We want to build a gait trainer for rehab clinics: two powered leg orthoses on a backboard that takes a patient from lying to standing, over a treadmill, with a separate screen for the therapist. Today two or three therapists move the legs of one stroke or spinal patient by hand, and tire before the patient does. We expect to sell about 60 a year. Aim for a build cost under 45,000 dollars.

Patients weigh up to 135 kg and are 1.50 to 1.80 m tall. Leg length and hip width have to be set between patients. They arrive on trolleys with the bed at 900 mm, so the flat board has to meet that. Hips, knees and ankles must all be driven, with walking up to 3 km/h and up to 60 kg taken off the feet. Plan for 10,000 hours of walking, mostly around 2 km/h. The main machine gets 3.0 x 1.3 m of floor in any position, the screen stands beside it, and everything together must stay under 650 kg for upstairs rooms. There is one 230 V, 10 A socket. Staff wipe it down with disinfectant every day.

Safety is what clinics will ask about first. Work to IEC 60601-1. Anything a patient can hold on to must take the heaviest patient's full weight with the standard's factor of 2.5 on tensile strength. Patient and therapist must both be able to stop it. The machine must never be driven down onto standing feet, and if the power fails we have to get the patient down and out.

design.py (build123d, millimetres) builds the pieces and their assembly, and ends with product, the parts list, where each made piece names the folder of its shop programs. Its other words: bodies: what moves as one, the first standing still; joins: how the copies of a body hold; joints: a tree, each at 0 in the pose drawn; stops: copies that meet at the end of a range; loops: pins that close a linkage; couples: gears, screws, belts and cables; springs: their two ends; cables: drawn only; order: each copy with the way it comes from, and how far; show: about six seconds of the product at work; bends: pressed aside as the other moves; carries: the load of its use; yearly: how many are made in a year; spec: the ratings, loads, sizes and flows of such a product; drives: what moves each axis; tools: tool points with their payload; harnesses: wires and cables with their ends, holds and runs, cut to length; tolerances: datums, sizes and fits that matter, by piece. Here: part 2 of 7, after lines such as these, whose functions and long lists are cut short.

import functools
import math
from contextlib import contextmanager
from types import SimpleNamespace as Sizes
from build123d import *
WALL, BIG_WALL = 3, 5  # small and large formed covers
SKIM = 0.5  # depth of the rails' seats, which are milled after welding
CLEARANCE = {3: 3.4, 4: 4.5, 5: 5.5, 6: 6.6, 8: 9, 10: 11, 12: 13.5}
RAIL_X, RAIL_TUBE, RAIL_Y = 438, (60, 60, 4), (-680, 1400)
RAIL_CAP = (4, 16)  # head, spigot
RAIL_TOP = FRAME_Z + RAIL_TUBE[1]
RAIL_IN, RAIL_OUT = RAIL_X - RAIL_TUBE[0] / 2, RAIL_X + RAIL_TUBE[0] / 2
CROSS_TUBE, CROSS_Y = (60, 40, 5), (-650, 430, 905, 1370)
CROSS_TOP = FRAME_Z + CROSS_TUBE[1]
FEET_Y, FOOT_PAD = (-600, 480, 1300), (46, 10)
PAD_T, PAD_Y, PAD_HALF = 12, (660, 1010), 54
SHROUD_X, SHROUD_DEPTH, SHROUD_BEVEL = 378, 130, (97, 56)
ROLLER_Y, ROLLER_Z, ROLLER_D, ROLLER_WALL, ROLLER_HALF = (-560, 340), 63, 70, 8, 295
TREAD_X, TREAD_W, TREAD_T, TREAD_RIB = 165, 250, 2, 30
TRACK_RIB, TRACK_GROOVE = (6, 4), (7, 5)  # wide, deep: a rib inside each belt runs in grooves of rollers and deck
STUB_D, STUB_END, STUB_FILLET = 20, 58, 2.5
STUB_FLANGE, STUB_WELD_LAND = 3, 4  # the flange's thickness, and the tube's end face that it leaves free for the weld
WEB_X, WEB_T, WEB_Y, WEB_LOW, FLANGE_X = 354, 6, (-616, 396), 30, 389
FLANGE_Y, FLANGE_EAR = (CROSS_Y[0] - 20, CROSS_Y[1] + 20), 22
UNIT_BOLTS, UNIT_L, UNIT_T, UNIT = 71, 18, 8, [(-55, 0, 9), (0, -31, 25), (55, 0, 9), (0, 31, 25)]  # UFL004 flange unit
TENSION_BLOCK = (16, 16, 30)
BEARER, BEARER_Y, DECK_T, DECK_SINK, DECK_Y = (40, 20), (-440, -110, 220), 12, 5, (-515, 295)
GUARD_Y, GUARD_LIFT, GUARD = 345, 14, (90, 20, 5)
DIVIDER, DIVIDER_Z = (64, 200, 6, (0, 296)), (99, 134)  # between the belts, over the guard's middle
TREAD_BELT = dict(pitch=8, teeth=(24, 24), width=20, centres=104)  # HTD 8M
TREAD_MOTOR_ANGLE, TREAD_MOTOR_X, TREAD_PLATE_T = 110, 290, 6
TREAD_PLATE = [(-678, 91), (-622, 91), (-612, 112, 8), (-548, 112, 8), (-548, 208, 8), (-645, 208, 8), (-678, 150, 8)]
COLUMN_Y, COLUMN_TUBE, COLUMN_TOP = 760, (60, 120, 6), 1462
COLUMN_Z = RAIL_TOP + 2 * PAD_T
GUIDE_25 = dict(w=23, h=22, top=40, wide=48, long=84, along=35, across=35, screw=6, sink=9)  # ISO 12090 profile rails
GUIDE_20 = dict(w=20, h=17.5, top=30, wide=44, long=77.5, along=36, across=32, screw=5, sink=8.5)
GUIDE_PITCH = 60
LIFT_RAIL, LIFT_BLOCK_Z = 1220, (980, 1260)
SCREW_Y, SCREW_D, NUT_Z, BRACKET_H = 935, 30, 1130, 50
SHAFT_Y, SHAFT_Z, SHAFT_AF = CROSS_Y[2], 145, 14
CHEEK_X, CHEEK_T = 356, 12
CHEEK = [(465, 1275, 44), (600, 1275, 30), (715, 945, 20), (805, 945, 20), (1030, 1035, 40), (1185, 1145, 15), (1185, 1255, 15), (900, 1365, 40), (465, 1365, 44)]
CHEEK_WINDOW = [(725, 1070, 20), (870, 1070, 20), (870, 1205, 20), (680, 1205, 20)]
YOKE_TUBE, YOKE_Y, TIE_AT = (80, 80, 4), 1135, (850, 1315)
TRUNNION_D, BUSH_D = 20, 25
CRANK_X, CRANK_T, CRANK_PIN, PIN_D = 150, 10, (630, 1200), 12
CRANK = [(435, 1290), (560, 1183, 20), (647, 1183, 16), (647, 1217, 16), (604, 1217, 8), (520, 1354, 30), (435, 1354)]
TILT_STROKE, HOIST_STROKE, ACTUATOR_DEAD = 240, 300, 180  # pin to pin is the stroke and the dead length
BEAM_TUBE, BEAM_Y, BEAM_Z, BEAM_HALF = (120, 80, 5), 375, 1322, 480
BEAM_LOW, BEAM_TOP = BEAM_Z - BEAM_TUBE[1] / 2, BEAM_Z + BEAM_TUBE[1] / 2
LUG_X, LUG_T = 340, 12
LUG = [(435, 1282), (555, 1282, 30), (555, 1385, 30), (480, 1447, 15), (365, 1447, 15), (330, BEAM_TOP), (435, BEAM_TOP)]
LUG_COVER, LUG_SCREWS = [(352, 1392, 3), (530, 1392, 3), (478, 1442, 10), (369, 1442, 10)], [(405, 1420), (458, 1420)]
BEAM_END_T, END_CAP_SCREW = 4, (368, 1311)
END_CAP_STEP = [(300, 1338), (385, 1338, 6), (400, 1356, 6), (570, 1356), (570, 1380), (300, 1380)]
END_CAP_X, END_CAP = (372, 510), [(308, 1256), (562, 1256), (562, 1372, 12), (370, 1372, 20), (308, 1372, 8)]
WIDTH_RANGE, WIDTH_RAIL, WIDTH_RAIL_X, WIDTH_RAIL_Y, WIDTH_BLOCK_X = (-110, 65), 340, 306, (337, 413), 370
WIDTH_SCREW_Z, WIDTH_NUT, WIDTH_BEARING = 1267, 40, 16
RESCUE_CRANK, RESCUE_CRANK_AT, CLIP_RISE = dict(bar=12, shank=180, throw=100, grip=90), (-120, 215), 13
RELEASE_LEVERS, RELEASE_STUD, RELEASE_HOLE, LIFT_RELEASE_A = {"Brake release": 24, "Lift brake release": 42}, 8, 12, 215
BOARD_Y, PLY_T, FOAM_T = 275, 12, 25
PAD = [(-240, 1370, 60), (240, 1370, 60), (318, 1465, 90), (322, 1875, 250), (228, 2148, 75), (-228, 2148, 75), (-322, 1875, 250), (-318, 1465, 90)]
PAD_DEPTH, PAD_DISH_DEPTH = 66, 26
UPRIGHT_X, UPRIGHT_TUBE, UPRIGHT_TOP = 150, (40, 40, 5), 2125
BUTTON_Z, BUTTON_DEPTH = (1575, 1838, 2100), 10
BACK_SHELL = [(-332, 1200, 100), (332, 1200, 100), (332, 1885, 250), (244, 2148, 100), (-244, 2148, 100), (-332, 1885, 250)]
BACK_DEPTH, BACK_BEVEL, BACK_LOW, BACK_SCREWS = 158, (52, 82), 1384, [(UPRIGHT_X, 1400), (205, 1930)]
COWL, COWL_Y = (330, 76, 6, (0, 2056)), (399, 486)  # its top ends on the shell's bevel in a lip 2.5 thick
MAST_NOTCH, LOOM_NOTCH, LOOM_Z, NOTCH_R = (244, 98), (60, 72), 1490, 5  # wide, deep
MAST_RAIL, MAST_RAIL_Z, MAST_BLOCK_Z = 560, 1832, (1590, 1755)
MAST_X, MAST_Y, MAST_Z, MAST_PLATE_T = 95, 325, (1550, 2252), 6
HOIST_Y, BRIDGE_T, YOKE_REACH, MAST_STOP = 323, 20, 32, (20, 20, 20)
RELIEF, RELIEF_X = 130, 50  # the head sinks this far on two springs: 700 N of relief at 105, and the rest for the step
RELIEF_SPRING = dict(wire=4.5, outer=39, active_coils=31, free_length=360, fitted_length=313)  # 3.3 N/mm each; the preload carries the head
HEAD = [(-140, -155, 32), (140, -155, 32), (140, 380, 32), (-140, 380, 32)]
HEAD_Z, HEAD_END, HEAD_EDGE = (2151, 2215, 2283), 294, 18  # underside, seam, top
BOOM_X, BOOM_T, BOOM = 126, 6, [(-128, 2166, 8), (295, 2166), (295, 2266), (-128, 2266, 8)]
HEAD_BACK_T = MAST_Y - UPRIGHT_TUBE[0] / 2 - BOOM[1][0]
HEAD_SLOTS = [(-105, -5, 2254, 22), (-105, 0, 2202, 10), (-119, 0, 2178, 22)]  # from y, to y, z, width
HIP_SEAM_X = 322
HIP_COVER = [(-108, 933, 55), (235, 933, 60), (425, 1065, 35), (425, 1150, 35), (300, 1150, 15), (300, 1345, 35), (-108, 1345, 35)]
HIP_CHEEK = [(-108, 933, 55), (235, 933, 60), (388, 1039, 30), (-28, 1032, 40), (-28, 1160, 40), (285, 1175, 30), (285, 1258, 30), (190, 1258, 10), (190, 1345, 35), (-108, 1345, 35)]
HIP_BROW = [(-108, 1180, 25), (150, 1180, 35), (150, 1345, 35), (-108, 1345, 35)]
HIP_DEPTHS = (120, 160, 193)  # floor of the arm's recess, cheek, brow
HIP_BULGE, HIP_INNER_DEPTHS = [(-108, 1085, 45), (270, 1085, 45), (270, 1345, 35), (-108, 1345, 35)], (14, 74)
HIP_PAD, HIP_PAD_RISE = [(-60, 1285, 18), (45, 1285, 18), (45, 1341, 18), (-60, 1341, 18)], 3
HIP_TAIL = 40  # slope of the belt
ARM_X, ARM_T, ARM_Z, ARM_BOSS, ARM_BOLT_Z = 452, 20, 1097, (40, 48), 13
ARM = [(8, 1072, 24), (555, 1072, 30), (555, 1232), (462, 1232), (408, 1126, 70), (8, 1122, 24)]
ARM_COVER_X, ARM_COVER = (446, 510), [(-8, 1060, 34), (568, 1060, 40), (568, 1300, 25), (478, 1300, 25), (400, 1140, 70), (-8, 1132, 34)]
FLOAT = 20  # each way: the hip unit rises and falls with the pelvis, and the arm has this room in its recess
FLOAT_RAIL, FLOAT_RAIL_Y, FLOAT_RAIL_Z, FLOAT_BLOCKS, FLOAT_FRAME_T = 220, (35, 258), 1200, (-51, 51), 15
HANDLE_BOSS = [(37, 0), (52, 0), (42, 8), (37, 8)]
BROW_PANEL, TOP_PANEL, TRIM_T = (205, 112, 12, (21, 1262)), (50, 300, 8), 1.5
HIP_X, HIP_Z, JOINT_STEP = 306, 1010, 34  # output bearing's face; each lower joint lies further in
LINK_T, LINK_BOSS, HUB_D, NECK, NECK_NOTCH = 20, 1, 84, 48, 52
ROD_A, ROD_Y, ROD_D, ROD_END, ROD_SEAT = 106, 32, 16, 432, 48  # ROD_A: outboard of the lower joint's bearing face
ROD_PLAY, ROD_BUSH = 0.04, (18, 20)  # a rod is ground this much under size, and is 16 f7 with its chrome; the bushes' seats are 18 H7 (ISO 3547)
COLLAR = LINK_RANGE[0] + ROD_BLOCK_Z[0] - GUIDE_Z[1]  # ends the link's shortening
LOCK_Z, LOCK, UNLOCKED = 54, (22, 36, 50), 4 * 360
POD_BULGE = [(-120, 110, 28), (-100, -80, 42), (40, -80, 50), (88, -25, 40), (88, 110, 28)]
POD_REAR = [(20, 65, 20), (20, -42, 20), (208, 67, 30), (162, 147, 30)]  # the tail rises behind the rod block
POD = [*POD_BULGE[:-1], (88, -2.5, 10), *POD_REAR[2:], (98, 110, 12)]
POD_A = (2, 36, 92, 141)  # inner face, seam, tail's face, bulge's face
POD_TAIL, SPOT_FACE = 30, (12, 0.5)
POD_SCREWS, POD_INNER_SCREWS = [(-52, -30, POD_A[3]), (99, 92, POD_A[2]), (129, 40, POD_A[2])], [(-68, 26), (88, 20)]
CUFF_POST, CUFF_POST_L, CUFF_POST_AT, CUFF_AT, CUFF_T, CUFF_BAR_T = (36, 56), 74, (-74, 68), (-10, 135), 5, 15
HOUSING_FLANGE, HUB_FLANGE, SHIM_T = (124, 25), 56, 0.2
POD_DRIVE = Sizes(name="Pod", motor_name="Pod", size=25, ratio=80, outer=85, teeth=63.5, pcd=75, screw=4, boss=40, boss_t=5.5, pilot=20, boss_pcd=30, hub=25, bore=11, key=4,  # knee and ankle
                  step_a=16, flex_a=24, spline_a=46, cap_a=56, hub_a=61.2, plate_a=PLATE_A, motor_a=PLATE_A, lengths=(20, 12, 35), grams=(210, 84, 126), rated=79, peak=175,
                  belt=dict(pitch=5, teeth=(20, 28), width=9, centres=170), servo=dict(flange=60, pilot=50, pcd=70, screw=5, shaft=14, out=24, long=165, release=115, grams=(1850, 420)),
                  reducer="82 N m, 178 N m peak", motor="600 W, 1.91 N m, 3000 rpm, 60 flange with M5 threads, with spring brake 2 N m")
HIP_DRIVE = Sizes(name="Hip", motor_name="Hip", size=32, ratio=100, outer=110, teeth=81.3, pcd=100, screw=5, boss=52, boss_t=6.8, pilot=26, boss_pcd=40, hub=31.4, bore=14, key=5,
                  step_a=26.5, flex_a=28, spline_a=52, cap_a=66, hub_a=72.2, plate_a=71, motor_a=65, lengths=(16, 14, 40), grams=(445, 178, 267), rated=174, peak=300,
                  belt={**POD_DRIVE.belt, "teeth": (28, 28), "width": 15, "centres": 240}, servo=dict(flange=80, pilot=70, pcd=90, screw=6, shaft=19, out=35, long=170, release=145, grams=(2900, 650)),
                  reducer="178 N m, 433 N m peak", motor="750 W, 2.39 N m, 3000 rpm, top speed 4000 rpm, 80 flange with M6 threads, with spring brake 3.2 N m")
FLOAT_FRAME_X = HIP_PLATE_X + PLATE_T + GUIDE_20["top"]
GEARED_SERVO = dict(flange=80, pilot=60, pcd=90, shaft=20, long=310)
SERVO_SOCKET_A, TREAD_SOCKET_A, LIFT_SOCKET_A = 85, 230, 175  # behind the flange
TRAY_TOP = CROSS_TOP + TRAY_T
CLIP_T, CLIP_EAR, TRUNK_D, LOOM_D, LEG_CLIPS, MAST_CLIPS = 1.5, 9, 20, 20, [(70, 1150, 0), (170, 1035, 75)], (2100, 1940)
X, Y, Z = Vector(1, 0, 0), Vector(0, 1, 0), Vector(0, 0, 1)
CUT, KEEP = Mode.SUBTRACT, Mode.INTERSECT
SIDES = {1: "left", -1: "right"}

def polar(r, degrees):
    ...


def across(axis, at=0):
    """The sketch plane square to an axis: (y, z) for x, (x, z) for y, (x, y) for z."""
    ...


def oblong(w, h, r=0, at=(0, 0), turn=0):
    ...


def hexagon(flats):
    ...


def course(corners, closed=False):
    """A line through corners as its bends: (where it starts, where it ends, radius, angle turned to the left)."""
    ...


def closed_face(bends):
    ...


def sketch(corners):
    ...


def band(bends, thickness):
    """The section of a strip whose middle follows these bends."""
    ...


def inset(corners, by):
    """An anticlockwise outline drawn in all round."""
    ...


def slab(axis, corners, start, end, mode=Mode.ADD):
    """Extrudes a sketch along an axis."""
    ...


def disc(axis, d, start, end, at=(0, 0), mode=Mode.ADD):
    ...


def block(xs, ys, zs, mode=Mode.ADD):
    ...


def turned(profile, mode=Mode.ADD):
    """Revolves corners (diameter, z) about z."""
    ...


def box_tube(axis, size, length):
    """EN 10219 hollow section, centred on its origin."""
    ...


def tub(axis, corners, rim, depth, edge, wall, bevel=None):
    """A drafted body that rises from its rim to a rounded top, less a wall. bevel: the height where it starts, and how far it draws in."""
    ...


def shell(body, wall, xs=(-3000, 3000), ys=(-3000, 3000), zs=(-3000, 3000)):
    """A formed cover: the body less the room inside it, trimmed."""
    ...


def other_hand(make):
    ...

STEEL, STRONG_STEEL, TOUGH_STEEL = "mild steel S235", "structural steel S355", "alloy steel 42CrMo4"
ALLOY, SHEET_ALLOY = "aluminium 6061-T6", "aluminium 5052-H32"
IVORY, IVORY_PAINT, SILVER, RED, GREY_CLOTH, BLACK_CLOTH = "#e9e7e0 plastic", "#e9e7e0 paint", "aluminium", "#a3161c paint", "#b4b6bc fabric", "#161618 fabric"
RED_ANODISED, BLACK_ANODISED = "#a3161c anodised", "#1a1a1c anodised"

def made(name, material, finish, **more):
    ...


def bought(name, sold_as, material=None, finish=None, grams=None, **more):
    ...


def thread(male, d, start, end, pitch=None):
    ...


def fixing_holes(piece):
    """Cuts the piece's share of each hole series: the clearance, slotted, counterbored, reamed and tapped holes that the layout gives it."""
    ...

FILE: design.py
@functools.cache
def pad_body(wall):
    """Two bolsters with a dished middle and six buttoned dimples."""
    face, dish = BOARD_Y - PAD_DEPTH, BOARD_Y - PAD_DEPTH + PAD_DISH_DEPTH
    front = [(-400, face), (-255, face, 70), (-190, dish, 70), (190, dish, 70), (255, face, 70), (400, face), (400, 400), (-400, 400)]
    dimple = [(0, -BUTTON_DEPTH), (11, -BUTTON_DEPTH, 4), (22, 0, 8), (28, 0), (28, 8), (0, 8)]
    with BuildPart() as body:
        add(tub("y", PAD, BOARD_Y, -PAD_DEPTH - 10, 0, wall))
        slab("z", inset(front, wall), 1200, 2300, KEEP)
        flanks = [f for f in body.faces() if abs(f.normal_at().Y) < 0.2]
        fillet([e for e in body.edges() if e.center().Y < BOARD_Y and sum(e in f.edges() for f in flanks) == 1], 16 - wall)
        section = Plane.XZ * sketch([(max(u, 0), v, r) for u, v, r in inset(dimple, -wall)])
        add([Plane((s * UPRIGHT_X, dish, z), z_dir=-Y) * Solid.revolve(section, 360, Axis.Z) for s in SIDES for z in BUTTON_Z], mode=CUT)
    return body.part


@made("Pad skin", "PVC", "#80828c plastic")
def make_pad_skin():
    with BuildPart() as skin:
        shell(pad_body, WALL, ys=(0, BOARD_Y - 0.5))
        fixing_holes("Pad skin")
    return skin.part


@functools.cache
def back_body(wall):
    return tub("y", BACK_SHELL, BOARD_Y, BACK_DEPTH, 25, wall, BACK_BEVEL)


@made("Back shell", "ABS", IVORY)
def make_back_shell():
    with BuildPart() as back:
        shell(back_body, WALL, ys=(BOARD_Y, 600), zs=(BACK_LOW, 2300))
        slab("z", oblong(MAST_NOTCH[0], 2 * MAST_NOTCH[1], NOTCH_R, (0, BOARD_Y)), 2100, 2200, CUT)
        slab("x", oblong(2 * LOOM_NOTCH[1], LOOM_NOTCH[0], NOTCH_R, (BOARD_Y, LOOM_Z)), -400, 400, CUT)
        fixing_holes("Back shell")
    return back.part


@made("Back cowl", "PA12", IVORY)
def make_back_cowl():
    with BuildPart() as cowl:
        slab("y", oblong(*COWL), *COWL_Y)
        fillet(cowl.edges().group_by(Axis.Y)[-1], 4)
        slab("y", inset(oblong(*COWL), WALL), COWL_Y[0], COWL_Y[1] - WALL, CUT)
        add(back_body(0), mode=CUT)
    return cowl.part


@functools.cache
def head_top_body(wall):
    return tub("z", HEAD, HEAD_Z[1], HEAD_Z[2] - HEAD_Z[1], HEAD_EDGE, wall)


@functools.cache
def head_bottom_body(wall):
    return tub("z", HEAD, HEAD_Z[1], HEAD_Z[0] - HEAD_Z[1], HEAD_EDGE, wall)


HEAD_WINDOWS = [oblong(end - start, wide, wide / 2, ((start + end) / 2, z)) for start, end, z, wide in HEAD_SLOTS]


@made("Head top cover", "ABS", IVORY)
def make_head_top_cover():
    with BuildPart() as cover:
        shell(head_top_body, WALL, ys=(-200, HEAD_END), zs=(HEAD_Z[1] + 0.5, 2400))
        slab("x", HEAD_WINDOWS[0], -200, 200, CUT)
        fixing_holes("Head top cover")
    return cover.part


@made("Head bottom cover", "ABS", IVORY)
def make_head_bottom_cover():
    with BuildPart() as cover:
        shell(head_bottom_body, WALL, ys=(-200, HEAD_END), zs=(2000, HEAD_Z[1] - 0.5))
        for window in HEAD_WINDOWS[1:]:
            slab("x", window, -200, 200, CUT)
        fixing_holes("Head bottom cover")
    return cover.part


@functools.cache
def hip_outer_body(wall):
    with BuildPart() as body:
        for corners, depth, edge in zip((HIP_COVER, HIP_CHEEK, HIP_BROW), HIP_DEPTHS, (14, 20, 12)):
            add(tub("x", corners, HIP_SEAM_X, depth, edge, wall))
    return body.part


ARM_WINDOWS = [oblong(ARM_BOSS[0] + 6, ARM_BOSS[1] + 2 * FLOAT + 6, 9, (y, ARM_Z)) for y in FLOAT_RAIL_Y]  # the float frame shuts them from behind


@made("Left hip cover", "ABS", IVORY)
def make_left_hip_cover():
    with BuildPart() as cover:
        shell(hip_outer_body, WALL, xs=(HIP_SEAM_X + 0.3, 600))
        for window in ARM_WINDOWS:
            slab("x", window, FLOAT_FRAME_X, ARM_X, CUT)
        fixing_holes("Left hip cover")
    return cover.part


@made("Right hip cover", "ABS", IVORY)
def make_right_hip_cover():
    return other_hand(make_left_hip_cover)


@made("Brow panel", SHEET_ALLOY, IVORY_PAINT)
def make_brow_panel():
    with BuildPart() as panel:
        slab("x", oblong(*BROW_PANEL), -TRIM_T / 2, TRIM_T / 2)
    return panel.part


@made("Hip top panel", SHEET_ALLOY, IVORY_PAINT)
def make_hip_top_panel():
    with BuildPart() as panel:
        slab("z", oblong(*TOP_PANEL), 0, TRIM_T)
        fixing_holes("Hip top panel")
    return panel.part


@made("Handle boss", "PA12", IVORY)
def make_handle_boss():
    return turned_piece(HANDLE_BOSS)


def motor_at(m, tail):
    """Where a joint's motor lies from the joint's axis, as (y, z)."""
    return tuple(polar(m.belt["centres"], tail))[:2]


def joint_windows(m, tail, z=0):
    (y, up), hub, motor = motor_at(m, tail), HOUSING_FLANGE[0] + 3, m.servo["flange"] + 12
    return [oblong(hub, hub, hub / 2, (0, z)), oblong(motor, motor, 9, (y, z + up), tail)]


HIP_WINDOWS = joint_windows(HIP_DRIVE, HIP_TAIL, HIP_Z)


@functools.cache
def hip_inner_body(wall):
    with BuildPart() as body:
        for corners, depth, edge in zip((HIP_COVER, HIP_BULGE, HIP_PAD), (*HIP_INNER_DEPTHS, HIP_INNER_DEPTHS[1] + HIP_PAD_RISE), (10, 26, 10)):
            add(tub("x", corners, HIP_SEAM_X, -depth, edge, wall))
    return body.part


@made("Left hip inner cover", "ABS", IVORY)
def make_left_hip_inner_cover():
    with BuildPart() as cover:
        shell(hip_inner_body, WALL, xs=(0, HIP_SEAM_X - 0.3))
        for window in HIP_WINDOWS:
            slab("x", window, 200, 400, CUT)
        block((200, 400), (-NECK_NOTCH / 2, NECK_NOTCH / 2), (0, HIP_Z), CUT)  # it comes off past the thigh link
        fixing_holes("Left hip inner cover")
    return cover.part


@made("Right hip inner cover", "ABS", IVORY)
def make_right_hip_inner_cover():
    return other_hand(make_left_hip_inner_cover)


@functools.cache
def arm_body(wall):
    return tub("x", ARM_COVER, ARM_COVER_X[0], ARM_COVER_X[1] - ARM_COVER_X[0], 18, wall)


@made("Left arm cover", "ABS", IVORY)
def make_left_arm_cover():
    with BuildPart() as cover:
        shell(arm_body, WALL, xs=(ARM_COVER_X[0], 600), zs=(0, ARM[2][1] - 1))
        fixing_holes("Left arm cover")
    return cover.part


@made("Right arm cover", "ABS", IVORY)
def make_right_arm_cover():
    return other_hand(make_left_arm_cover)


@made("Left beam cap", "PA12", IVORY)
def make_left_beam_cap():
    start, end = END_CAP_X
    with BuildPart() as cap:
        slab("x", END_CAP, start, end)
        fillet([e for e in cap.edges().group_by(Axis.X)[-1] if e.center().Z > END_CAP[0][1] + 1], 5)
        slab("x", [(y, z - 2 * WALL * (r == 0), r) for y, z, r in inset(END_CAP, WALL)], start, end - WALL, CUT)
        slab("x", END_CAP_STEP, end - 1, end, CUT)
        block((start + 15, BEAM_HALF - 5), (BEAM_Y - 8, BEAM_Y + 8), (BEAM_TOP, END_CAP[2][1] - 1))  # seat on the beam
        disc("x", 14, end - 10, end, (BEAM_Y, WIDTH_SCREW_Z), CUT)  # for the socket key that turns the width screw
        fixing_holes("Left beam cap")
    return cap.part


@made("Right beam cap", "PA12", IVORY)
def make_right_beam_cap():
    return other_hand(make_left_beam_cap)


@functools.cache
def pod_outer_body(wall):
    with BuildPart() as body:
        add(tub("x", POD_REAR, POD_A[1], POD_A[2] - POD_A[1], 8, wall))
        add(tub("x", POD_BULGE, POD_A[1], POD_A[3] - POD_A[1], 20, wall))
    return body.part


LOCK_WINDOW = [(-30, LOCK_Z + 30, 8), (-30, LOCK_Z - 31, 8), (20, LOCK_Z - 31, 8), (52, LOCK_Z - 62, 7), (52, LOCK_Z + 30, 8)]


@made("Left pod shell", "ABS", IVORY)
def make_left_pod_shell():
    with BuildPart() as pod:
        shell(pod_outer_body, WALL, xs=(POD_A[1] + 0.3, 200))
        slab("x", LOCK_WINDOW, POD_A[3] - 10, POD_A[3] + 1, CUT)
        for *spot, face in POD_SCREWS:
            disc("x", SPOT_FACE[0], face - SPOT_FACE[1], face + 1, spot, CUT)
        fixing_holes("Left pod shell")
    return pod.part


@made("Right pod shell", "ABS", IVORY)
def make_right_pod_shell():
    return other_hand(make_left_pod_shell)


@functools.cache
def pod_inner_body(wall):
    return tub("x", POD, POD_A[1], POD_A[0] - POD_A[1], 10, wall)


POD_WINDOWS = [*joint_windows(POD_DRIVE, POD_TAIL), oblong(CUFF_POST[0] + 4, CUFF_POST[1] + 4, 4, CUFF_POST_AT)]


@made("Left pod lid", "ABS", IVORY)
def make_left_pod_lid():
    with BuildPart() as lid:
        shell(pod_inner_body, WALL, xs=(-50, POD_A[1] - 0.3))
        for window in POD_WINDOWS:
            slab("x", window, -10, 20, CUT)
        fixing_holes("Left pod lid")
    return lid.part


@made("Right pod lid", "ABS", IVORY)
def make_right_pod_lid():
    return other_hand(make_left_pod_lid)


def motor_cap(m, cover_a):
    """Origin: the middle of the motor's rear face; the mouth is at +z."""
    flange, socket, length = m.servo["flange"], m.servo["long"] - SERVO_SOCKET_A, m.servo["long"] - m.motor_a + cover_a - 0.5
    section = oblong(flange + 18, flange + 20, 14)
    with BuildPart() as cap:
        slab("z", section, -2.5, length)
        fillet(cap.edges().group_by(Axis.Z)[0], 6)
        slab("z", inset(section, 2.5), 0, length, CUT)
        if length > socket:
            disc("y", 26, -50, 50, (0, socket), CUT)
        fixing_holes(f"{m.name} motor cap")
    return cap.part


@made("Pod motor cap", "PA12", IVORY)
def make_pod_motor_cap():
    return motor_cap(POD_DRIVE, POD_A[0])


@made("Hip motor cap", "PA12", IVORY)
def make_hip_motor_cap():
    return motor_cap(HIP_DRIVE, HIP_SEAM_X - HIP_INNER_DEPTHS[1] - HIP_X)


# ================================================================ base frame
FRAME_PAINT = "dark grey paint"


@made("Base rail", STEEL, FRAME_PAINT)
def make_base_rail():
    with BuildPart() as rail:
        box_tube("y", RAIL_TUBE, RAIL_Y[1] - RAIL_Y[0])
        fixing_holes("Base rail")
    return rail.part


@bought("Rail cap", "ribbed push-in end cap for square tube 60 x 60 x 4", "LDPE", "black plastic", 22)  # its ribs are drawn pressed flat
def make_rail_cap():
    w, h, wall = RAIL_TUBE
    bore = oblong(w - 2 * wall, h - 2 * wall, wall)
    with BuildPart() as cap:
        slab("z", oblong(w, h, 2 * wall), 0, RAIL_CAP[0])
        chamfer(cap.edges().group_by(Axis.Z)[-1], 1.5)
        slab("z", bore, -RAIL_CAP[1], 0)
        chamfer(cap.edges().group_by(Axis.Z)[0], 1)
        slab("z", inset(bore, WALL), -RAIL_CAP[1], 0, CUT)
    return cap.part


@made("Cross member", STEEL, FRAME_PAINT)
def make_cross_member():
    with BuildPart() as member:
        box_tube("x", CROSS_TUBE, 2 * RAIL_IN)
        fixing_holes("Cross member")
    return member.part


@made("Foot pad", STEEL, FRAME_PAINT)
def make_foot_pad():
    with BuildPart() as pad:
        slab("z", oblong(FOOT_PAD[0] - 10, FOOT_PAD[0], 4), -FOOT_PAD[1], 0)
        fixing_holes("Foot pad")
    return pad.part


@made("Column seat", STEEL, FRAME_PAINT)
def make_column_seat():
    with BuildPart() as seat:
        slab("z", oblong(2 * PAD_HALF, PAD_Y[1] - PAD_Y[0], 8), 0, PAD_T)
        fixing_holes("Column seat")
    return seat.part


@bought("Levelling foot", "levelling foot M12 x 55, pad 50", "steel", "blackened steel", 170, threads=[thread(True, 12, (0, 0, 20), (0, 0, 75))])
def make_levelling_foot():
    with BuildPart() as foot:
        turned([(0, 0), (50, 0), (50, 7), (26, 14), (12, 14), (12, 75), (0, 75)])
        slab("z", hexagon(17), 14, 20)
    return foot.part


# ================================================================ treadmill
@made("Treadmill side", STEEL, "black paint")
def make_treadmill_side():
    with BuildPart() as side:
        slab("y", band(course(TREADMILL_SIDE), WEB_T), -FLANGE_HALF, FLANGE_HALF)
        for s in SIDES:
            block((-1, FLANGE_X - WEB_X - FLANGE_EAR), sorted((s * WEB_HALF, s * (FLANGE_HALF + 1))), (0, 100), CUT)
        fixing_holes("Treadmill side")
    return side.part


TREADMILL_SIDE = [(FLANGE_X - WEB_X, CROSS_TOP + WEB_T / 2), (WEB_T / 2, CROSS_TOP + WEB_T / 2, 1.5 * WEB_T), (WEB_T / 2, WEB_LOW)]
WEB_HALF, FLANGE_HALF = (WEB_Y[1] - WEB_Y[0]) / 2, (FLANGE_Y[1] - FLANGE_Y[0]) / 2


@made("Deck bearer", ALLOY, SILVER)
def make_deck_bearer():
    with BuildPart() as bearer:
        Box(2 * WEB_X, *BEARER)
        fixing_holes("Deck bearer")
    return bearer.part


@made("Deck", "phenolic laminate", "black plastic")
def make_deck():
    with BuildPart() as deck:
        slab("z", oblong(2 * WEB_X - 44, DECK_Y[1] - DECK_Y[0], 10), -DECK_T, 0)
        for s in SIDES:
            slab("z", oblong(TRACK_GROOVE[0] + 3, 1000, 0, (s * TREAD_X, 0)), -TRACK_GROOVE[1], 0, CUT)
        fixing_holes("Deck")
    return deck.part


ROLLER_BORE = ROLLER_D - 2 * ROLLER_WALL
ROLLER_TUBE = [(ROLLER_BORE, -ROLLER_HALF), (ROLLER_D, -ROLLER_HALF),
               *((ROLLER_D - 2 * TRACK_GROOVE[1] * down, x + u * TRACK_GROOVE[0] / 2) for x in (-TREAD_X, TREAD_X) for u, down in ((-1, 0), (-1, 1), (1, 1), (1, 0))),
               (ROLLER_D, ROLLER_HALF), (ROLLER_BORE, ROLLER_HALF)]


@made("Roller tube", STEEL, "zinc steel")
def make_roller_tube():
    with BuildPart() as tube:
        turned(ROLLER_TUBE)
    return tube.part


ROLLER_END = [(0, -16), (ROLLER_BORE - 2.2, -16), (ROLLER_BORE - 0.2, -15), (ROLLER_BORE - 0.2, 0), *((ROLLER_D - 2 * STUB_WELD_LAND, z) for z in (0, STUB_FLANGE)),
              (STUB_D - 0.02, STUB_FLANGE, STUB_FILLET), (STUB_D - 0.02, STUB_END - 1), (STUB_D - 2, STUB_END), (0, STUB_END)]
STUB_FLAT = (10, 28)


@made("Roller end", STRONG_STEEL, "zinc steel")
def make_roller_end():
    with BuildPart() as end:
        turned(ROLLER_END)
        block((-10, 10), (STUB_D / 2 - 1.5, 12), STUB_FLAT, CUT)
    return end.part


@bought("Roller bearing housing", "oval flange bearing unit UFL004, bore 20", "zinc", "zinc steel", 110)
def make_roller_bearing_housing():
    with BuildPart() as housing:
        slab("z", UNIT, -UNIT_T, 0)
        disc("z", 48, -UNIT_L, 0)
        Hole(14.1)
        fixing_holes("Roller bearing housing")
    return housing.part


@bought("Roller bearing insert", "oval flange bearing unit UFL004, bore 20", "bearing steel", "ground steel", 50, threads=[thread(False, 4, (STUB_D / 2, 0, -UNIT_L - 4), (16, 0, -UNIT_L - 4))])
def make_roller_bearing_insert():
    with BuildPart() as ring:
        turned([(STUB_D, -2), (STUB_D, -UNIT_L - 8), (32, -UNIT_L - 8), (32, -UNIT_L - 0.2), (28, -UNIT_L - 0.2), (28, -2)])
        disc("x", 4, 0, 17, (0, -UNIT_L - 4), CUT)
    return ring.part


@made("Tension block", STEEL, "zinc steel")  # its screw pushes a roller's bearing along its slots; the ribs track the belts, so each side is set for its own belt's tension
def make_tension_block():
    with BuildPart() as piece:
        Box(*TENSION_BLOCK)
        fixing_holes("Tension block")
    return piece.part


@bought("Walking belt", "endless ribbed PVC treadmill belt 250 x 2026 with welded guide rib 6 x 4", "rubber", "black rubber", 1500)
def make_walking_belt():
    run, r = ROLLER_Y[1] - ROLLER_Y[0], ROLLER_D / 2
    with BuildPart() as belt:
        with BuildSketch(Plane.YZ):
            SlotCenterToCenter(run, ROLLER_D + 2 * TREAD_T)
            with GridLocations(TREAD_RIB, 2 * (r + TREAD_T), run // TREAD_RIB, 2):
                Rectangle(TREAD_RIB - 6, 3)
            SlotCenterToCenter(run, ROLLER_D, mode=CUT)
        extrude(amount=TREAD_W / 2, both=True)
        with BuildSketch(Plane.YZ):
            SlotCenterToCenter(run, ROLLER_D)
            SlotCenterToCenter(run, ROLLER_D - 2 * TRACK_RIB[1], mode=CUT)
        extrude(amount=TRACK_RIB[0] / 2, both=True)
    return belt.part


@made("Belt divider", "PA12", IVORY)
def make_belt_divider():
    low, high = DIVIDER_Z
    with BuildPart() as divider:
        slab("z", oblong(*DIVIDER), low, high)
        fillet(divider.edges().group_by(Axis.Z)[-1], 4)
        block((WALL - DIVIDER[0] / 2, DIVIDER[0] / 2 - WALL), (DIVIDER[3][1] - DIVIDER[1] / 2 + WALL, GUARD_Y - GUARD[0] / 2 - WALL), (low, high - WALL), CUT)
        slab("z", oblong(2 * DIVIDER[0], GUARD[0] + 0.6, 0, (0, GUARD_Y)), low, CROSS_TOP + WEB_T + GUARD_LIFT + GUARD[1], CUT)
    return divider.part


@made("Roller guard", ALLOY, BLACK_ANODISED)
def make_roller_guard():
    with BuildPart() as guard:
        slab("x", oblong(*GUARD), -FLANGE_X + 3, FLANGE_X - 3)
        fixing_holes("Roller guard")
    return guard.part


TREAD_MOTOR = tuple(Vector(ROLLER_Y[0], ROLLER_Z) + polar(TREAD_BELT["centres"], TREAD_MOTOR_ANGLE))[:2]


@made("Treadmill motor plate", STEEL, FRAME_PAINT)
def make_treadmill_motor_plate():
    with BuildPart() as plate:
        slab("x", TREAD_PLATE, 0, TREAD_PLATE_T)
        slab("x", pilot_slot(GEARED_SERVO, TREAD_MOTOR, TREAD_MOTOR_ANGLE), 0, TREAD_PLATE_T, CUT)
        fixing_holes("Treadmill motor plate")
    return plate.part

@made("Treadmill motor foot", STEEL, FRAME_PAINT)
def make_treadmill_motor_foot():
    with BuildPart() as foot:
        slab("z", oblong(124, CROSS_TUBE[0] + 8, 6), 0, TREAD_PLATE_T)
        fixing_holes("Treadmill motor foot")
    return foot.part


def pitch_radius(belt, which):
    return belt["teeth"][which] * belt["pitch"] / (2 * math.pi)


def pulley(belt, which, bore, screw):
    """HTD pulley with two flanges and no hub; its set screw lies in the groove at +y. which: 0 is driven, 1 drives."""
    r, p, face = pitch_radius(belt, which), belt["pitch"], belt["width"] + 2
    with BuildPart() as wheel:
        with BuildSketch(Plane.XY.offset(1.5)):
            Circle(r - 0.11 * p)
            with PolarLocations(r - 0.22 * p, belt["teeth"][which], 90):
                Circle(0.33 * p, mode=CUT)
        extrude(amount=face)
        for z in (0, face + 1.5):
            disc("z", round(2 * r) + 4, z, z + 1.5)
        disc("z", bore, 0, face + 3, mode=CUT)
        disc("y", screw, 0, r, (0, face / 2 + 1.5), CUT)
    return wheel.part


def toothed_belt(belt):
    """In place round its pulleys, the driven one at the origin and the other along x."""
    p, c, radii = belt["pitch"], belt["centres"], [pitch_radius(belt, which) for which in (0, 1)]
    roots, lean, count = [r - 0.2 * p for r in radii], math.degrees(math.asin((radii[1] - radii[0]) / c)), c // p
    teeth = [(k * p, s * (roots[0] + (roots[1] - roots[0]) * k / count)) for k in range(1, count) for s in SIDES]
    teeth += [polar(root, 90 + s * k * 360 / n) + X * x for root, n, s, x in zip(roots, belt["teeth"], SIDES, (0, c)) for k in range(n // 2 + 1)]

    def wrap(by):
        a, b = (r + by * p for r in radii)
        return closed_face([(polar(a, 90 + lean), polar(a, 270 - lean), a, 180 - 2 * lean), (X * c + polar(b, 270 - lean), X * c + polar(b, 90 + lean), b, 180 + 2 * lean)])

    with BuildPart() as loop:
        with BuildSketch(Plane.XY.offset(3)):
            add(wrap(0.23))
            add(wrap(-0.11), mode=CUT)
            with Locations(teeth):
                RegularPolygon(0.29 * p, 6)
        extrude(amount=belt["width"])
    return loop.part


@bought("Treadmill pulley", "timing pulley HTD 8M, 24 teeth, belt 20, bore 20", "aluminium", SILVER, 170, threads=[thread(False, 8, (0, 10, 12.5), (0, 26, 12.5))])
def make_treadmill_pulley():
    return pulley(TREAD_BELT, 0, STUB_D, 8)


@bought("Treadmill drive belt", "timing belt HTD 8M, 400 long, 20 wide", "rubber", "black rubber", 48)
def make_treadmill_drive_belt():
    return toothed_belt(TREAD_BELT)


def servo(name, size, sockets):
    """Origin: the flange's face, the shaft toward +z. sockets: M17 hybrid sockets as (axis, way, z)."""
    f, long = size["flange"], size["long"]
    with BuildPart() as case:
        slab("z", oblong(f, f, 4), -10, 0)
        slab("z", oblong(f, f, 14), -0.45 * long, -10)
        slab("z", oblong(f, f, 6), -long, -0.45 * long)  # brake, encoder and drive
        disc("z", size["pilot"], 0, 3)
        disc("z", size["shaft"] + 0.1, -60, 3, mode=CUT)
        disc("z", f / 2 + 0.6, -66.1, -13.9, mode=CUT)
        for axis, way, z in sockets:
            disc(axis, 17, *sorted((0, way * (f / 2 + 3))), (0, z))
        fixing_holes(name)
    return case.part


def servo_rotor(size, out, flat):
    with BuildPart() as rotor:
        disc("z", size["shaft"], -14, out)
        disc("z", size["flange"] / 2, -66, -14)
        block((-10, 10), (size["shaft"] / 2 - flat, 20), (8, out), CUT)
    return rotor.part


TREAD_SERVO = "servo gearmotor 48 V 750 W, 10 to 1 planetary gearbox, 21 N m, with spring brake 2 N m, encoder and CANopen drive with enable input"


@bought("Treadmill motor", TREAD_SERVO, "aluminium and steel", "black paint", 5200)
def make_treadmill_motor():
    return servo("Treadmill motor", GEARED_SERVO, [("x", -1, -TREAD_SOCKET_A)])


@bought("Treadmill motor shaft", TREAD_SERVO, "steel", "bright steel", 700)
def make_treadmill_motor_shaft():
    return servo_rotor(GEARED_SERVO, 38, 1.5)


# ================================================================ columns and lift
def rail_seat(size, length, at=(0, 0), turn=0):
    return oblong(length + 12, size["w"] + 2, 6, at, turn)


LIFT_RAIL_Z = COLUMN_TOP - 3 - LIFT_RAIL / 2
COLUMN_SEAT = rail_seat(GUIDE_25, LIFT_RAIL + 12, (0, LIFT_RAIL_Z + 6 - (COLUMN_Z + COLUMN_TOP) / 2), 90)


@made("Column", STEEL, FRAME_PAINT)
def make_column():
    with BuildPart() as column:
        box_tube("z", COLUMN_TUBE, COLUMN_TOP - COLUMN_Z)
        slab("x", COLUMN_SEAT, -COLUMN_TUBE[0] / 2, SKIM - COLUMN_TUBE[0] / 2, CUT)
        fixing_holes("Column")
    return column.part


@made("Column foot", STEEL, FRAME_PAINT)
def make_column_foot():
    with BuildPart() as foot:
        slab("z", oblong(2 * PAD_HALF, 196, 8), -PAD_T, 0)
        Hole(10)
        fixing_holes("Column foot")
    return foot.part


@made("Column cap", STEEL, FRAME_PAINT)  # steadies the screw and ends the lift's travel
def make_column_cap():
    reach = SCREW_Y - COLUMN_Y
    with BuildPart() as cap:
        slab("z", [(-42, -64, 6), (42, -64, 6), (42, 64, 20), (22, reach + 24, 15), (-22, reach + 24, 15), (-42, 64, 20)], 0, 6)
        fixing_holes("Column cap")
    return cap.part


@made("Lift stop", STEEL, "zinc steel")
def make_lift_stop():
    with BuildPart() as stop:
        Box(20, 70, 24)
        fixing_holes("Lift stop")
    return stop.part


def rail_holes(length):
    count = int((length - 18) // GUIDE_PITCH) + 1
    return [(k - (count - 1) / 2) * GUIDE_PITCH for k in range(count)]


def rail_section(size, play=0):
    w, h = size["w"] / 2 + play, size["h"] + play
    half = [(w, 0), (w, 0.3 * h), (w - 3, 0.45 * h), (w - 3, 0.6 * h - 2 * play), (w, 0.75 * h - 2 * play), (w, h)]
    return half + [(-u, v) for u, v in half[::-1]]


def guide_rail(name, size, length):
    with BuildPart() as rail:
        slab("x", rail_section(size), -length / 2, length / 2)
        fixing_holes(name)
    return rail.part


def guide_block(name, size):
    with BuildPart() as runner:
        slab("z", oblong(size["long"], size["wide"] - 2), 5, size["top"] - 1)
        slab("z", oblong(size["long"] - 26, size["wide"]), 5, size["top"])
        slab("x", rail_section(size, 0.05), -50, 50, CUT)
        fixing_holes(name)
    return runner.part


def make_block_shim(size):
    with BuildPart() as shim:
        slab("z", oblong(size["long"] - 26, size["wide"]), size["top"], size["top"] + SKIM)
        for *spot, _ in oblong(size["along"], size["across"]):
            disc("z", CLEARANCE[size["screw"]], 0, 50, spot, CUT)
    return shim.part


for guide, grams in ((GUIDE_25, 10), (GUIDE_20, 8)):  # peeled until the weldment lies on all its blocks without strain
    bought(f"Block shim {guide['wide']}", f"self-adhesive peelable laminated shim {guide['wide']} wide, {SKIM} as fitted, 4 holes", "stainless steel", "stainless steel", grams)(functools.partial(make_block_shim, guide))


@bought("Lift rail", "profile rail and carriage 25, standard, 1220 long, 26.5 kN", "bearing steel", "ground steel", 3920)
def make_lift_rail():
    return guide_rail("Lift rail", GUIDE_25, LIFT_RAIL)


@bought("Lift rail block", "profile rail and carriage 25, standard, 1220 long, 26.5 kN", "bearing steel", "ground steel", 510)
def make_lift_rail_block():
    return guide_block("Lift rail block", GUIDE_25)


JACK = "worm gearbox screw jack 10 kN, 4 to 1, hollow hexagon input, self-locking lead screw Tr30 x 6 with bronze nut and safety nut"
JACK_Z, JACK_H = RAIL_TOP + PAD_T, 62


@bought("Jack housing", JACK, "cast iron", "blue paint", 3100)
def make_jack_housing():
    with BuildPart() as housing:
        slab("z", oblong(84, 140, 8), 0, 12)
        slab("z", oblong(76, 92, 10, (0, -6)), 12, JACK_H)
        turned([(0, 13.9), (34.2, 13.9), (34.2, 42.1), (SCREW_D + 0.1, 42.1), (SCREW_D + 0.1, JACK_H), (0, JACK_H)], CUT)
        disc("x", 24.1, -50, 50, (SHAFT_Y - SCREW_Y, SHAFT_Z - JACK_Z), CUT)
        fixing_holes("Jack housing")
    return housing.part


def hollow_shaft(half):
    with BuildPart() as shaft:
        disc("x", 24, -half, half)
        for s in SIDES:
            disc("x", 30, *sorted((s * (half - 9.9), s * half)))
        slab("x", hexagon(SHAFT_AF + 0.2), -half, half, CUT)
        disc("z", 5, 0, 16, (half - 5, 0), CUT)
    return shaft.part


@bought("Jack worm", JACK, "steel", "bright steel", 260)
def make_jack_worm():
    return hollow_shaft(48)


@bought("Lift screw", JACK, "steel", "bright steel", 6100)
def make_lift_screw():
    top = COLUMN_TOP - JACK_Z - 2
    with BuildPart() as screw:
        turned([(0, 14), (34, 14), (34, 42), (SCREW_D, 42), (SCREW_D, top - 30), (TRUNNION_D, top - 30), (TRUNNION_D, top - 1), (TRUNNION_D - 2, top), (0, top)])
    return screw.part


@bought("Lift nut", JACK, "bronze", "bronze", 620)
def make_lift_nut():
    with BuildPart() as nut:
        turned([(SCREW_D + 0.1, -34), (42, -34), (42, -14), (72, -14), (72, 0), (42, 0), (42, 32), (SCREW_D + 0.1, 32)])
        fixing_holes("Lift nut")
    return nut.part


@bought("Screw top bush", "sintered bronze flanged bush 20 x 25 x 25", "bronze", "bronze", 36)
def make_screw_top_bush():
    return flanged_bush(25, 3)


def flanged_bush(length, flange):
    with BuildPart() as bush:
        turned([(TRUNNION_D + 0.06, flange - length), (BUSH_D, flange - length), (BUSH_D, 0), (BUSH_D + 7, 0), (BUSH_D + 7, flange), (TRUNNION_D + 0.06, flange)])
    return bush.part


@made("Nut bracket", ALLOY, SILVER)
def make_nut_bracket():
    reach = CHEEK_X + CHEEK_T - RAIL_X
    with BuildPart() as bracket:
        slab("z", [(reach, -24), (-42, -24, 12), (-28, -38, 10), (38, -38, 20), (38, 38, 20), (-28, 38, 10), (-42, 24, 12), (reach, 24)], 0, BRACKET_H)
        disc("z", 42.4, 0, BRACKET_H, mode=CUT)
        fixing_holes("Nut bracket")
    return bracket.part


@made("Cross shaft", "steel C45", "blackened steel")
def make_cross_shaft():
    with BuildPart() as shaft:
        slab("x", hexagon(SHAFT_AF), BIG_WALL + 1 - SHROUD_X - SHROUD_DEPTH, RAIL_X + 46)  # the rescue crank takes its right end
    return shaft.part


LIFT_SERVO = "servo worm gearmotor 48 V 750 W, 5 to 1, 10 N m, hollow shaft, with spring brake 3 N m and latching hand release, absolute encoder and CANopen drive with limit switch input"


@bought("Lift motor", LIFT_SERVO, "aluminium and steel", "black paint", 5600)
def make_lift_motor():
    low = TRAY_TOP - SHAFT_Z
    with BuildPart() as motor:
        slab("z", oblong(124, 70, 6), low, low + 8)
        slab("x", oblong(100, 100, 12), -38, 38)
        slab("y", oblong(80, 80, 10, (0, 5)), 50, 250)
        disc("x", 17, 0, 43, (LIFT_SOCKET_A, 5))
        disc("x", 24.1, -40, 40, mode=CUT)
        fixing_holes("Lift motor")
    return motor.part


@bought("Lift motor output", LIFT_SERVO, "steel", "bright steel", 260, threads=[thread(False, 5, (43, 0, 7), (43, 0, 15))])
def make_lift_motor_output():
    return hollow_shaft(48)


@made("Carriage cheek", STEEL, IVORY_PAINT)
def make_carriage_cheek():
    with BuildPart() as cheek:
        slab("x", CHEEK, -CHEEK_T / 2, CHEEK_T / 2)
        slab("x", CHEEK_WINDOW, -CHEEK_T, CHEEK_T, CUT)
        fixing_holes("Carriage cheek")
    return cheek.part


@made("Carriage yoke", STEEL, IVORY_PAINT)
def make_carriage_yoke():
    with BuildPart() as yoke:
        box_tube("x", YOKE_TUBE, 2 * CHEEK_X)
        fixing_holes("Carriage yoke")
    return yoke.part


@made("Carriage tie", STEEL, IVORY_PAINT)
def make_carriage_tie():
    with BuildPart() as tie:
        box_tube("x", RAIL_TUBE, 2 * CHEEK_X)
        fixing_holes("Carriage tie")
    return tie.part


LUG_REACH, FORK_DEPTH = 45, 19  # from the actuator's pin to the tube that carries it, and to the floor of its own fork


@made("Actuator lug", STEEL, IVORY_PAINT)
def make_actuator_lug():
    with BuildPart() as lug:
        slab("y", [(-16, -LUG_REACH), (16, -LUG_REACH), (16, 16, 16), (-16, 16, 16)], -CRANK_T / 2, CRANK_T / 2)
        fixing_holes("Actuator lug")
    return lug.part


@made("Hoist lug", STEEL, IVORY_PAINT)
def make_hoist_lug():
    with BuildPart() as lug:
        slab("y", [(-16, -YOKE_REACH), (16, -YOKE_REACH), (16, 16, 16), (-16, 16, 16)], -CRANK_T / 2, CRANK_T / 2)
        fixing_holes("Hoist lug")
    return lug.part


@made("Hoist foot", STEEL, IVORY_PAINT)  # its square head keeps the actuator upright, within a degree
def make_hoist_foot():
    with BuildPart() as lug:
        slab("y", [(-16, -LUG_REACH), (16, -LUG_REACH), (16, FORK_DEPTH - 0.2, 1), (-16, FORK_DEPTH - 0.2, 1)], -CRANK_T / 2, CRANK_T / 2)
        fixing_holes("Hoist foot")
    return lug.part


TILT_CASE, HOIST_CASE = dict(tube=50, motor=56, apart=60, wide=62), dict(tube=42, motor=44, apart=46, wide=52)


def actuator_case(stroke, tube, motor, apart, wide, override=False):
    """Origin: the rear pin, along y; the rod points to +z and the motor lies at -x, with the hexagon of its manual override behind it."""
    with BuildPart() as case:
        slab("z", oblong(apart + wide, wide, wide / 2, (-apart / 2, 0)), 22, 66)
        slab("y", [(-16, -16, 16), (16, -16, 16), (16, 22), (-16, 22)], -16, 16)
        disc("z", tube, 66, stroke + ACTUATOR_DEAD - 60)
        disc("z", motor, 66, 72 + 2 * motor, (-apart, 0))
        if override:
            slab("z", [(u - apart, v) for u, v in hexagon(SHAFT_AF)], 4, 22)
        block((-20, 20), (-CRANK_T / 2 - 0.3, CRANK_T / 2 + 0.3), (-20, FORK_DEPTH), CUT)
        disc("y", PIN_D + 0.1, -20, 20, mode=CUT)
        disc("z", 30.2, 70, stroke + ACTUATOR_DEAD, mode=CUT)
        disc("z", 36.2, 70, stroke + 100, mode=CUT)
    return case.part


def actuator_rod(stroke):
    eye = stroke + ACTUATOR_DEAD
    with BuildPart() as rod:
        turned([(0, 70), (36, 70), (36, 100), (30, 100), (30, eye - 36), (0, eye - 36)])
        slab("y", [(-15, eye - 36), (15, eye - 36), (15, eye + 15, 15), (-15, eye + 15, 15)], -16, 16)
        block((-20, 20), (-CRANK_T / 2 - 0.3, CRANK_T / 2 + 0.3), (eye - 24, eye + 20), CUT)
        disc("y", PIN_D + 0.1, -20, 20, (0, eye), CUT)
    return rod.part


TILT_ACTUATOR = "self-locking electric linear actuator 48 V, 10000 N, static 18000 N, 6 mm/s, stroke 240, with safety nut, push-to-engage manual override, potentiometer, end switches and CAN drive"
HOIST_ACTUATOR = "electric linear actuator 48 V, 6800 N, 18 mm/s, stroke 300, with ball screw, load-holding brake, safety nut, damped emergency lowering by Bowden cable, potentiometer, end switches and CAN drive"


@bought("Tilt actuator", TILT_ACTUATOR, "aluminium and steel", SILVER, 4400)
def make_tilt_actuator():
    return actuator_case(TILT_STROKE, **TILT_CASE, override=True)


@bought("Tilt actuator rod", TILT_ACTUATOR, "stainless steel", "chrome", 800)
def make_tilt_actuator_rod():
    return actuator_rod(TILT_STROKE)


@bought("Hoist actuator", HOIST_ACTUATOR, "aluminium and steel", SILVER, 3200)
def make_hoist_actuator():
    return actuator_case(HOIST_STROKE, **HOIST_CASE)


@bought("Hoist actuator rod", HOIST_ACTUATOR, "stainless steel", "chrome", 900)
def make_hoist_actuator_rod():
    return actuator_rod(HOIST_STROKE)


@bought("Clevis pin", "clevis pin 12 x 38 with groove", "steel", "zinc steel", 40)
def make_clevis_pin():
    with BuildPart() as pin:
        turned([(0, -38), (10, -38), (PIN_D, -37), (PIN_D, -33.55), (9, -33.55), (9, -32.4), (PIN_D, -32.4), (PIN_D, 0), (18, 0), (18, 3), (0, 3)])
    return pin.part


@bought("E-clip", "DIN6799 9")
def make_e_clip():
    with BuildPart() as clip:
        turned([(9, 0), (18.5, 0), (18.5, 1.1), (9, 1.1)])
        block((0, 10), (-3.8, 3.8), (0, 2), CUT)
    return clip.part


# ================================================================ rescue without power
@bought("Hoist release", "Bowden pull with red T-handle, hole 16", "steel and plastic", "#d5281e plastic", 60, threads=[thread(True, 16, (0, 0, 0), (0, 0, -11), 1)])
def make_hoist_release():
    with BuildPart() as pull:
        turned([(0, -20), (8, -20), (8, -11), (16, -11), (16, 0), (22, 0), (22, 4), (10, 4), (10, 24), (0, 24)])
        slab("z", oblong(64, 14, 6), 22, 34)
    return pull.part


def make_release_lever(length):
    return turned_piece([(0, -RELEASE_STUD), (4, -RELEASE_STUD), (5, 0.5 - RELEASE_STUD), (5, 0), (7, 0), (7, length - 13), (15, length - 13, 3), (15, length, 6), (0, length)])


for lever, reach in RELEASE_LEVERS.items():  # screwed into the brake's yoke; its few degrees of swing have no joint
    bought(lever, f"screw-in brake release lever M5 x {reach} with knob", "steel and plastic", "#d5281e plastic", round(0.3 * reach),
           threads=[thread(True, 5, (0, 0, 0), (0, 0, -RELEASE_STUD))])(functools.partial(make_release_lever, reach))


@bought("Rescue crank", "hand crank with 14 mm hexagon socket, shank 180, throw 100", "steel", "zinc steel", 380)
def make_rescue_crank():
    bar, shank, throw, grip = RESCUE_CRANK.values()
    with BuildPart() as crank:
        with BuildLine() as path:
            FilletPolyline((20, 0, 0), (shank, 0, 0), (shank, 0, -throw), (shank + grip, 0, -throw), radius=1.5 * bar)
        with BuildSketch(across("x", 20)):
            Circle(bar / 2)
        sweep(path=path.wire())
        disc("x", SHAFT_AF + 7, 0, 30)
        slab("x", hexagon(SHAFT_AF + 0.2), 0, 16, CUT)
        disc("x", 20, shank + 24, shank + grip + 10, (0, -throw))
    return crank.part


@bought("Crank clip", "nylon snap clip for a 12 mm bar, M4", "nylon", "black plastic", 2)
def make_crank_clip():
    bar = RESCUE_CRANK["bar"]
    with BuildPart() as jaws:
        slab("z", oblong(28, 12, 3, (8, 0)), 0, 2 * CLIP_T)
        block((-3, 3), (-6, 6), (0, CLIP_RISE))
        disc("y", bar + 2 * CLIP_T, -6, 6, (0, CLIP_RISE))
        disc("y", bar, -6, 6, (0, CLIP_RISE), CUT)
        block((0.5 - bar / 2, bar / 2 - 0.5), (-6, 6), (CLIP_RISE, 2 * CLIP_RISE), CUT)
        disc("z", CLEARANCE[4], 0, 4, (bar / 2 + CLIP_EAR, 0), CUT)
    return jaws.part


# ================================================================ cradle, board and head frame
BEAM_SEATS = [rail_seat(GUIDE_20, WIDTH_RAIL + 12, (s * (WIDTH_RAIL_X + 6), y - BEAM_Y)) for s in SIDES for y in WIDTH_RAIL_Y]
UPRIGHT_SEAT = oblong(UPRIGHT_TUBE[0] + 12, MAST_RAIL + 30, 6, (0, MAST_RAIL_Z + 14.5 - (BEAM_LOW + UPRIGHT_TOP) / 2))


@made("Cross beam", STEEL, IVORY_PAINT)
def make_cross_beam():
    with BuildPart() as beam:
        box_tube("x", BEAM_TUBE, 2 * BEAM_HALF)
        for seat in BEAM_SEATS:
            slab("z", seat, -BEAM_TUBE[1] / 2, SKIM - BEAM_TUBE[1] / 2, CUT)
        fixing_holes("Cross beam")
    return beam.part


@made("Beam end plate", STEEL, IVORY_PAINT)
def make_beam_end_plate():
    with BuildPart() as plate:
        slab("x", oblong(BEAM_TUBE[0] - BEAM_TUBE[2], BEAM_TUBE[1] - BEAM_TUBE[2], 1.5 * BEAM_TUBE[2]), -BEAM_END_T / 2, BEAM_END_T / 2)
        fixing_holes("Beam end plate")
    return plate.part


@made("Lug cover", SHEET_ALLOY, IVORY_PAINT)
def make_lug_cover():
    with BuildPart() as cover:
        slab("x", LUG_COVER, -TRIM_T / 2, TRIM_T / 2)
        fixing_holes("Lug cover")
    return cover.part


@made("Pivot lug", STEEL, IVORY_PAINT)
def make_pivot_lug():
    with BuildPart() as lug:
        slab("x", LUG, -LUG_T / 2, LUG_T / 2)
        fixing_holes("Pivot lug")
    return lug.part


@made("Tilt crank", STRONG_STEEL, IVORY_PAINT)
def make_tilt_crank():
    with BuildPart() as crank:
        slab("x", CRANK, -CRANK_T / 2, CRANK_T / 2)
        fixing_holes("Tilt crank")
    return crank.part


TRUNNION = [(0, -6), (53, -6), (54, -5.5), (54, 0), (TRUNNION_D - 0.02, 0), (TRUNNION_D - 0.02, 27), (TRUNNION_D - 2, 28), (0, 28)]


@made("Trunnion", TOUGH_STEEL, "blackened steel")
def make_trunnion():
    with BuildPart() as pin:
        turned(TRUNNION)
        fixing_holes("Trunnion")
    return pin.part


@bought("Trunnion bush", "sintered bronze flanged bush 20 x 25 x 15", "bronze", "bronze", 24)
def make_trunnion_bush():
    return flanged_bush(15, 3.5)


@made("Board upright", STEEL, IVORY_PAINT)
def make_board_upright():
    with BuildPart() as upright:
        box_tube("z", UPRIGHT_TUBE, UPRIGHT_TOP - BEAM_LOW)
        slab("y", UPRIGHT_SEAT, UPRIGHT_TUBE[0] / 2 - SKIM, UPRIGHT_TUBE[0] / 2, CUT)
        fixing_holes("Board upright")
    return upright.part


@made("Pad board", "plywood", "beech")
def make_pad_board():
    with BuildPart() as board:
        slab("y", inset(PAD, WALL + 2), BOARD_Y - PLY_T, BOARD_Y)
        fixing_holes("Pad board")
    return board.part


@made("Pad foam", "foam", "yellow plastic")
def make_pad_foam():
    with BuildPart() as foam:
        slab("y", inset(PAD, 8), BOARD_Y - PLY_T - FOAM_T, BOARD_Y - PLY_T)
        for spot in [(s * UPRIGHT_X, z) for s in SIDES for z in BUTTON_Z]:
            disc("y", 60, 0, BOARD_Y, spot, CUT)
    return foam.part


@bought("Mast rail", "profile rail and carriage 20, standard, 560 long, 17.8 kN", "bearing steel", "ground steel", 1240)
def make_mast_rail():
    return guide_rail("Mast rail", GUIDE_20, MAST_RAIL)


@bought("Mast rail block", "profile rail and carriage 20, standard, 560 long, 17.8 kN", "bearing steel", "ground steel", 300)
def make_mast_rail_block():
    return guide_block("Mast rail block", GUIDE_20)


@made("Mast plate", STEEL, IVORY_PAINT)
def make_mast_plate():
    with BuildPart() as plate:
        slab("y", oblong(2 * UPRIGHT_X + 56, MAST_BLOCK_Z[1] - MAST_BLOCK_Z[0] + 64, 10), 0, MAST_PLATE_T)
        slab("y", oblong(110, 130, 20), 0, MAST_PLATE_T, CUT)
        fixing_holes("Mast plate")
    return plate.part


@made("Mast tube", STEEL, IVORY_PAINT)
def make_mast_tube():
    with BuildPart() as tube:
        box_tube("z", UPRIGHT_TUBE, MAST_Z[1] - MAST_Z[0])
        fixing_holes("Mast tube")
    return tube.part


@made("Mast bridge", STEEL, IVORY_PAINT)
def make_mast_bridge():
    with BuildPart() as bridge:
        slab("z", oblong(2 * MAST_X + UPRIGHT_TUBE[0], UPRIGHT_TUBE[0], 10), 0, BRIDGE_T)
        fixing_holes("Mast bridge")
    return bridge.part


@made("Mast stop", STEEL, IVORY_PAINT)  # the loaded head rests on these until the hoist has wound up its springs
def make_mast_stop():
    with BuildPart() as piece:
        Box(*MAST_STOP)
    return piece.part


@made("Hoist yoke", STEEL, IVORY_PAINT)
def make_hoist_yoke():
    with BuildPart() as yoke:
        slab("z", oblong(2 * RELIEF_X + 40, 40, 15), 0, BRIDGE_T)
        fixing_holes("Hoist yoke")
    return yoke.part


def coil_spring(size):
    return make_spacer(size["outer"] - 2 * size["wire"], size["outer"], size["fitted_length"])


def spring_rod(thin, thick, start, shoulder, end):
    """Profile of the rod inside a spring, from the spring's seat; its shoulder ends the travel."""
    return [(0, start), (thin - 1, start), (thin, start + 0.5), (thin, shoulder), (thick - 2, shoulder), (thick, shoulder + 1), (thick, end), (0, end)]


RELIEF_ROD = spring_rod(ROD_D - ROD_PLAY, 26, -BRIDGE_T, RELIEF + COLLAR, RELIEF_SPRING["fitted_length"])


@made("Relief spring", "spring steel", "zinc steel")
def make_relief_spring():
    return coil_spring(RELIEF_SPRING)


@made("Relief rod", "stainless steel 303", "stainless steel")
def make_relief_rod():
    return turned_piece(RELIEF_ROD, "Relief rod")


HEAD_PLATE = oblong(2 * BOOM_X, BOOM[2][1] - BOOM[1][1], 2)


@made("Head back plate", STEEL, IVORY_PAINT)
def make_head_back_plate():
    with BuildPart() as plate:
        slab("y", oblong(2 * HEAD[1][0], HEAD_Z[2] - HEAD_Z[0], HEAD_EDGE), 0, HEAD_BACK_T)
        fixing_holes("Head back plate")
    return plate.part


@made("Head front plate", STEEL, IVORY_PAINT)
def make_head_front_plate():
    with BuildPart() as plate:
        slab("y", HEAD_PLATE, 0, BOOM_T)
        fixing_holes("Head front plate")
    return plate.part


@made("Boom plate", STEEL, FRAME_PAINT)
def make_boom_plate():
    with BuildPart() as plate:
        slab("x", BOOM, -BOOM_T / 2, BOOM_T / 2)
        fixing_holes("Boom plate")
    return plate.part
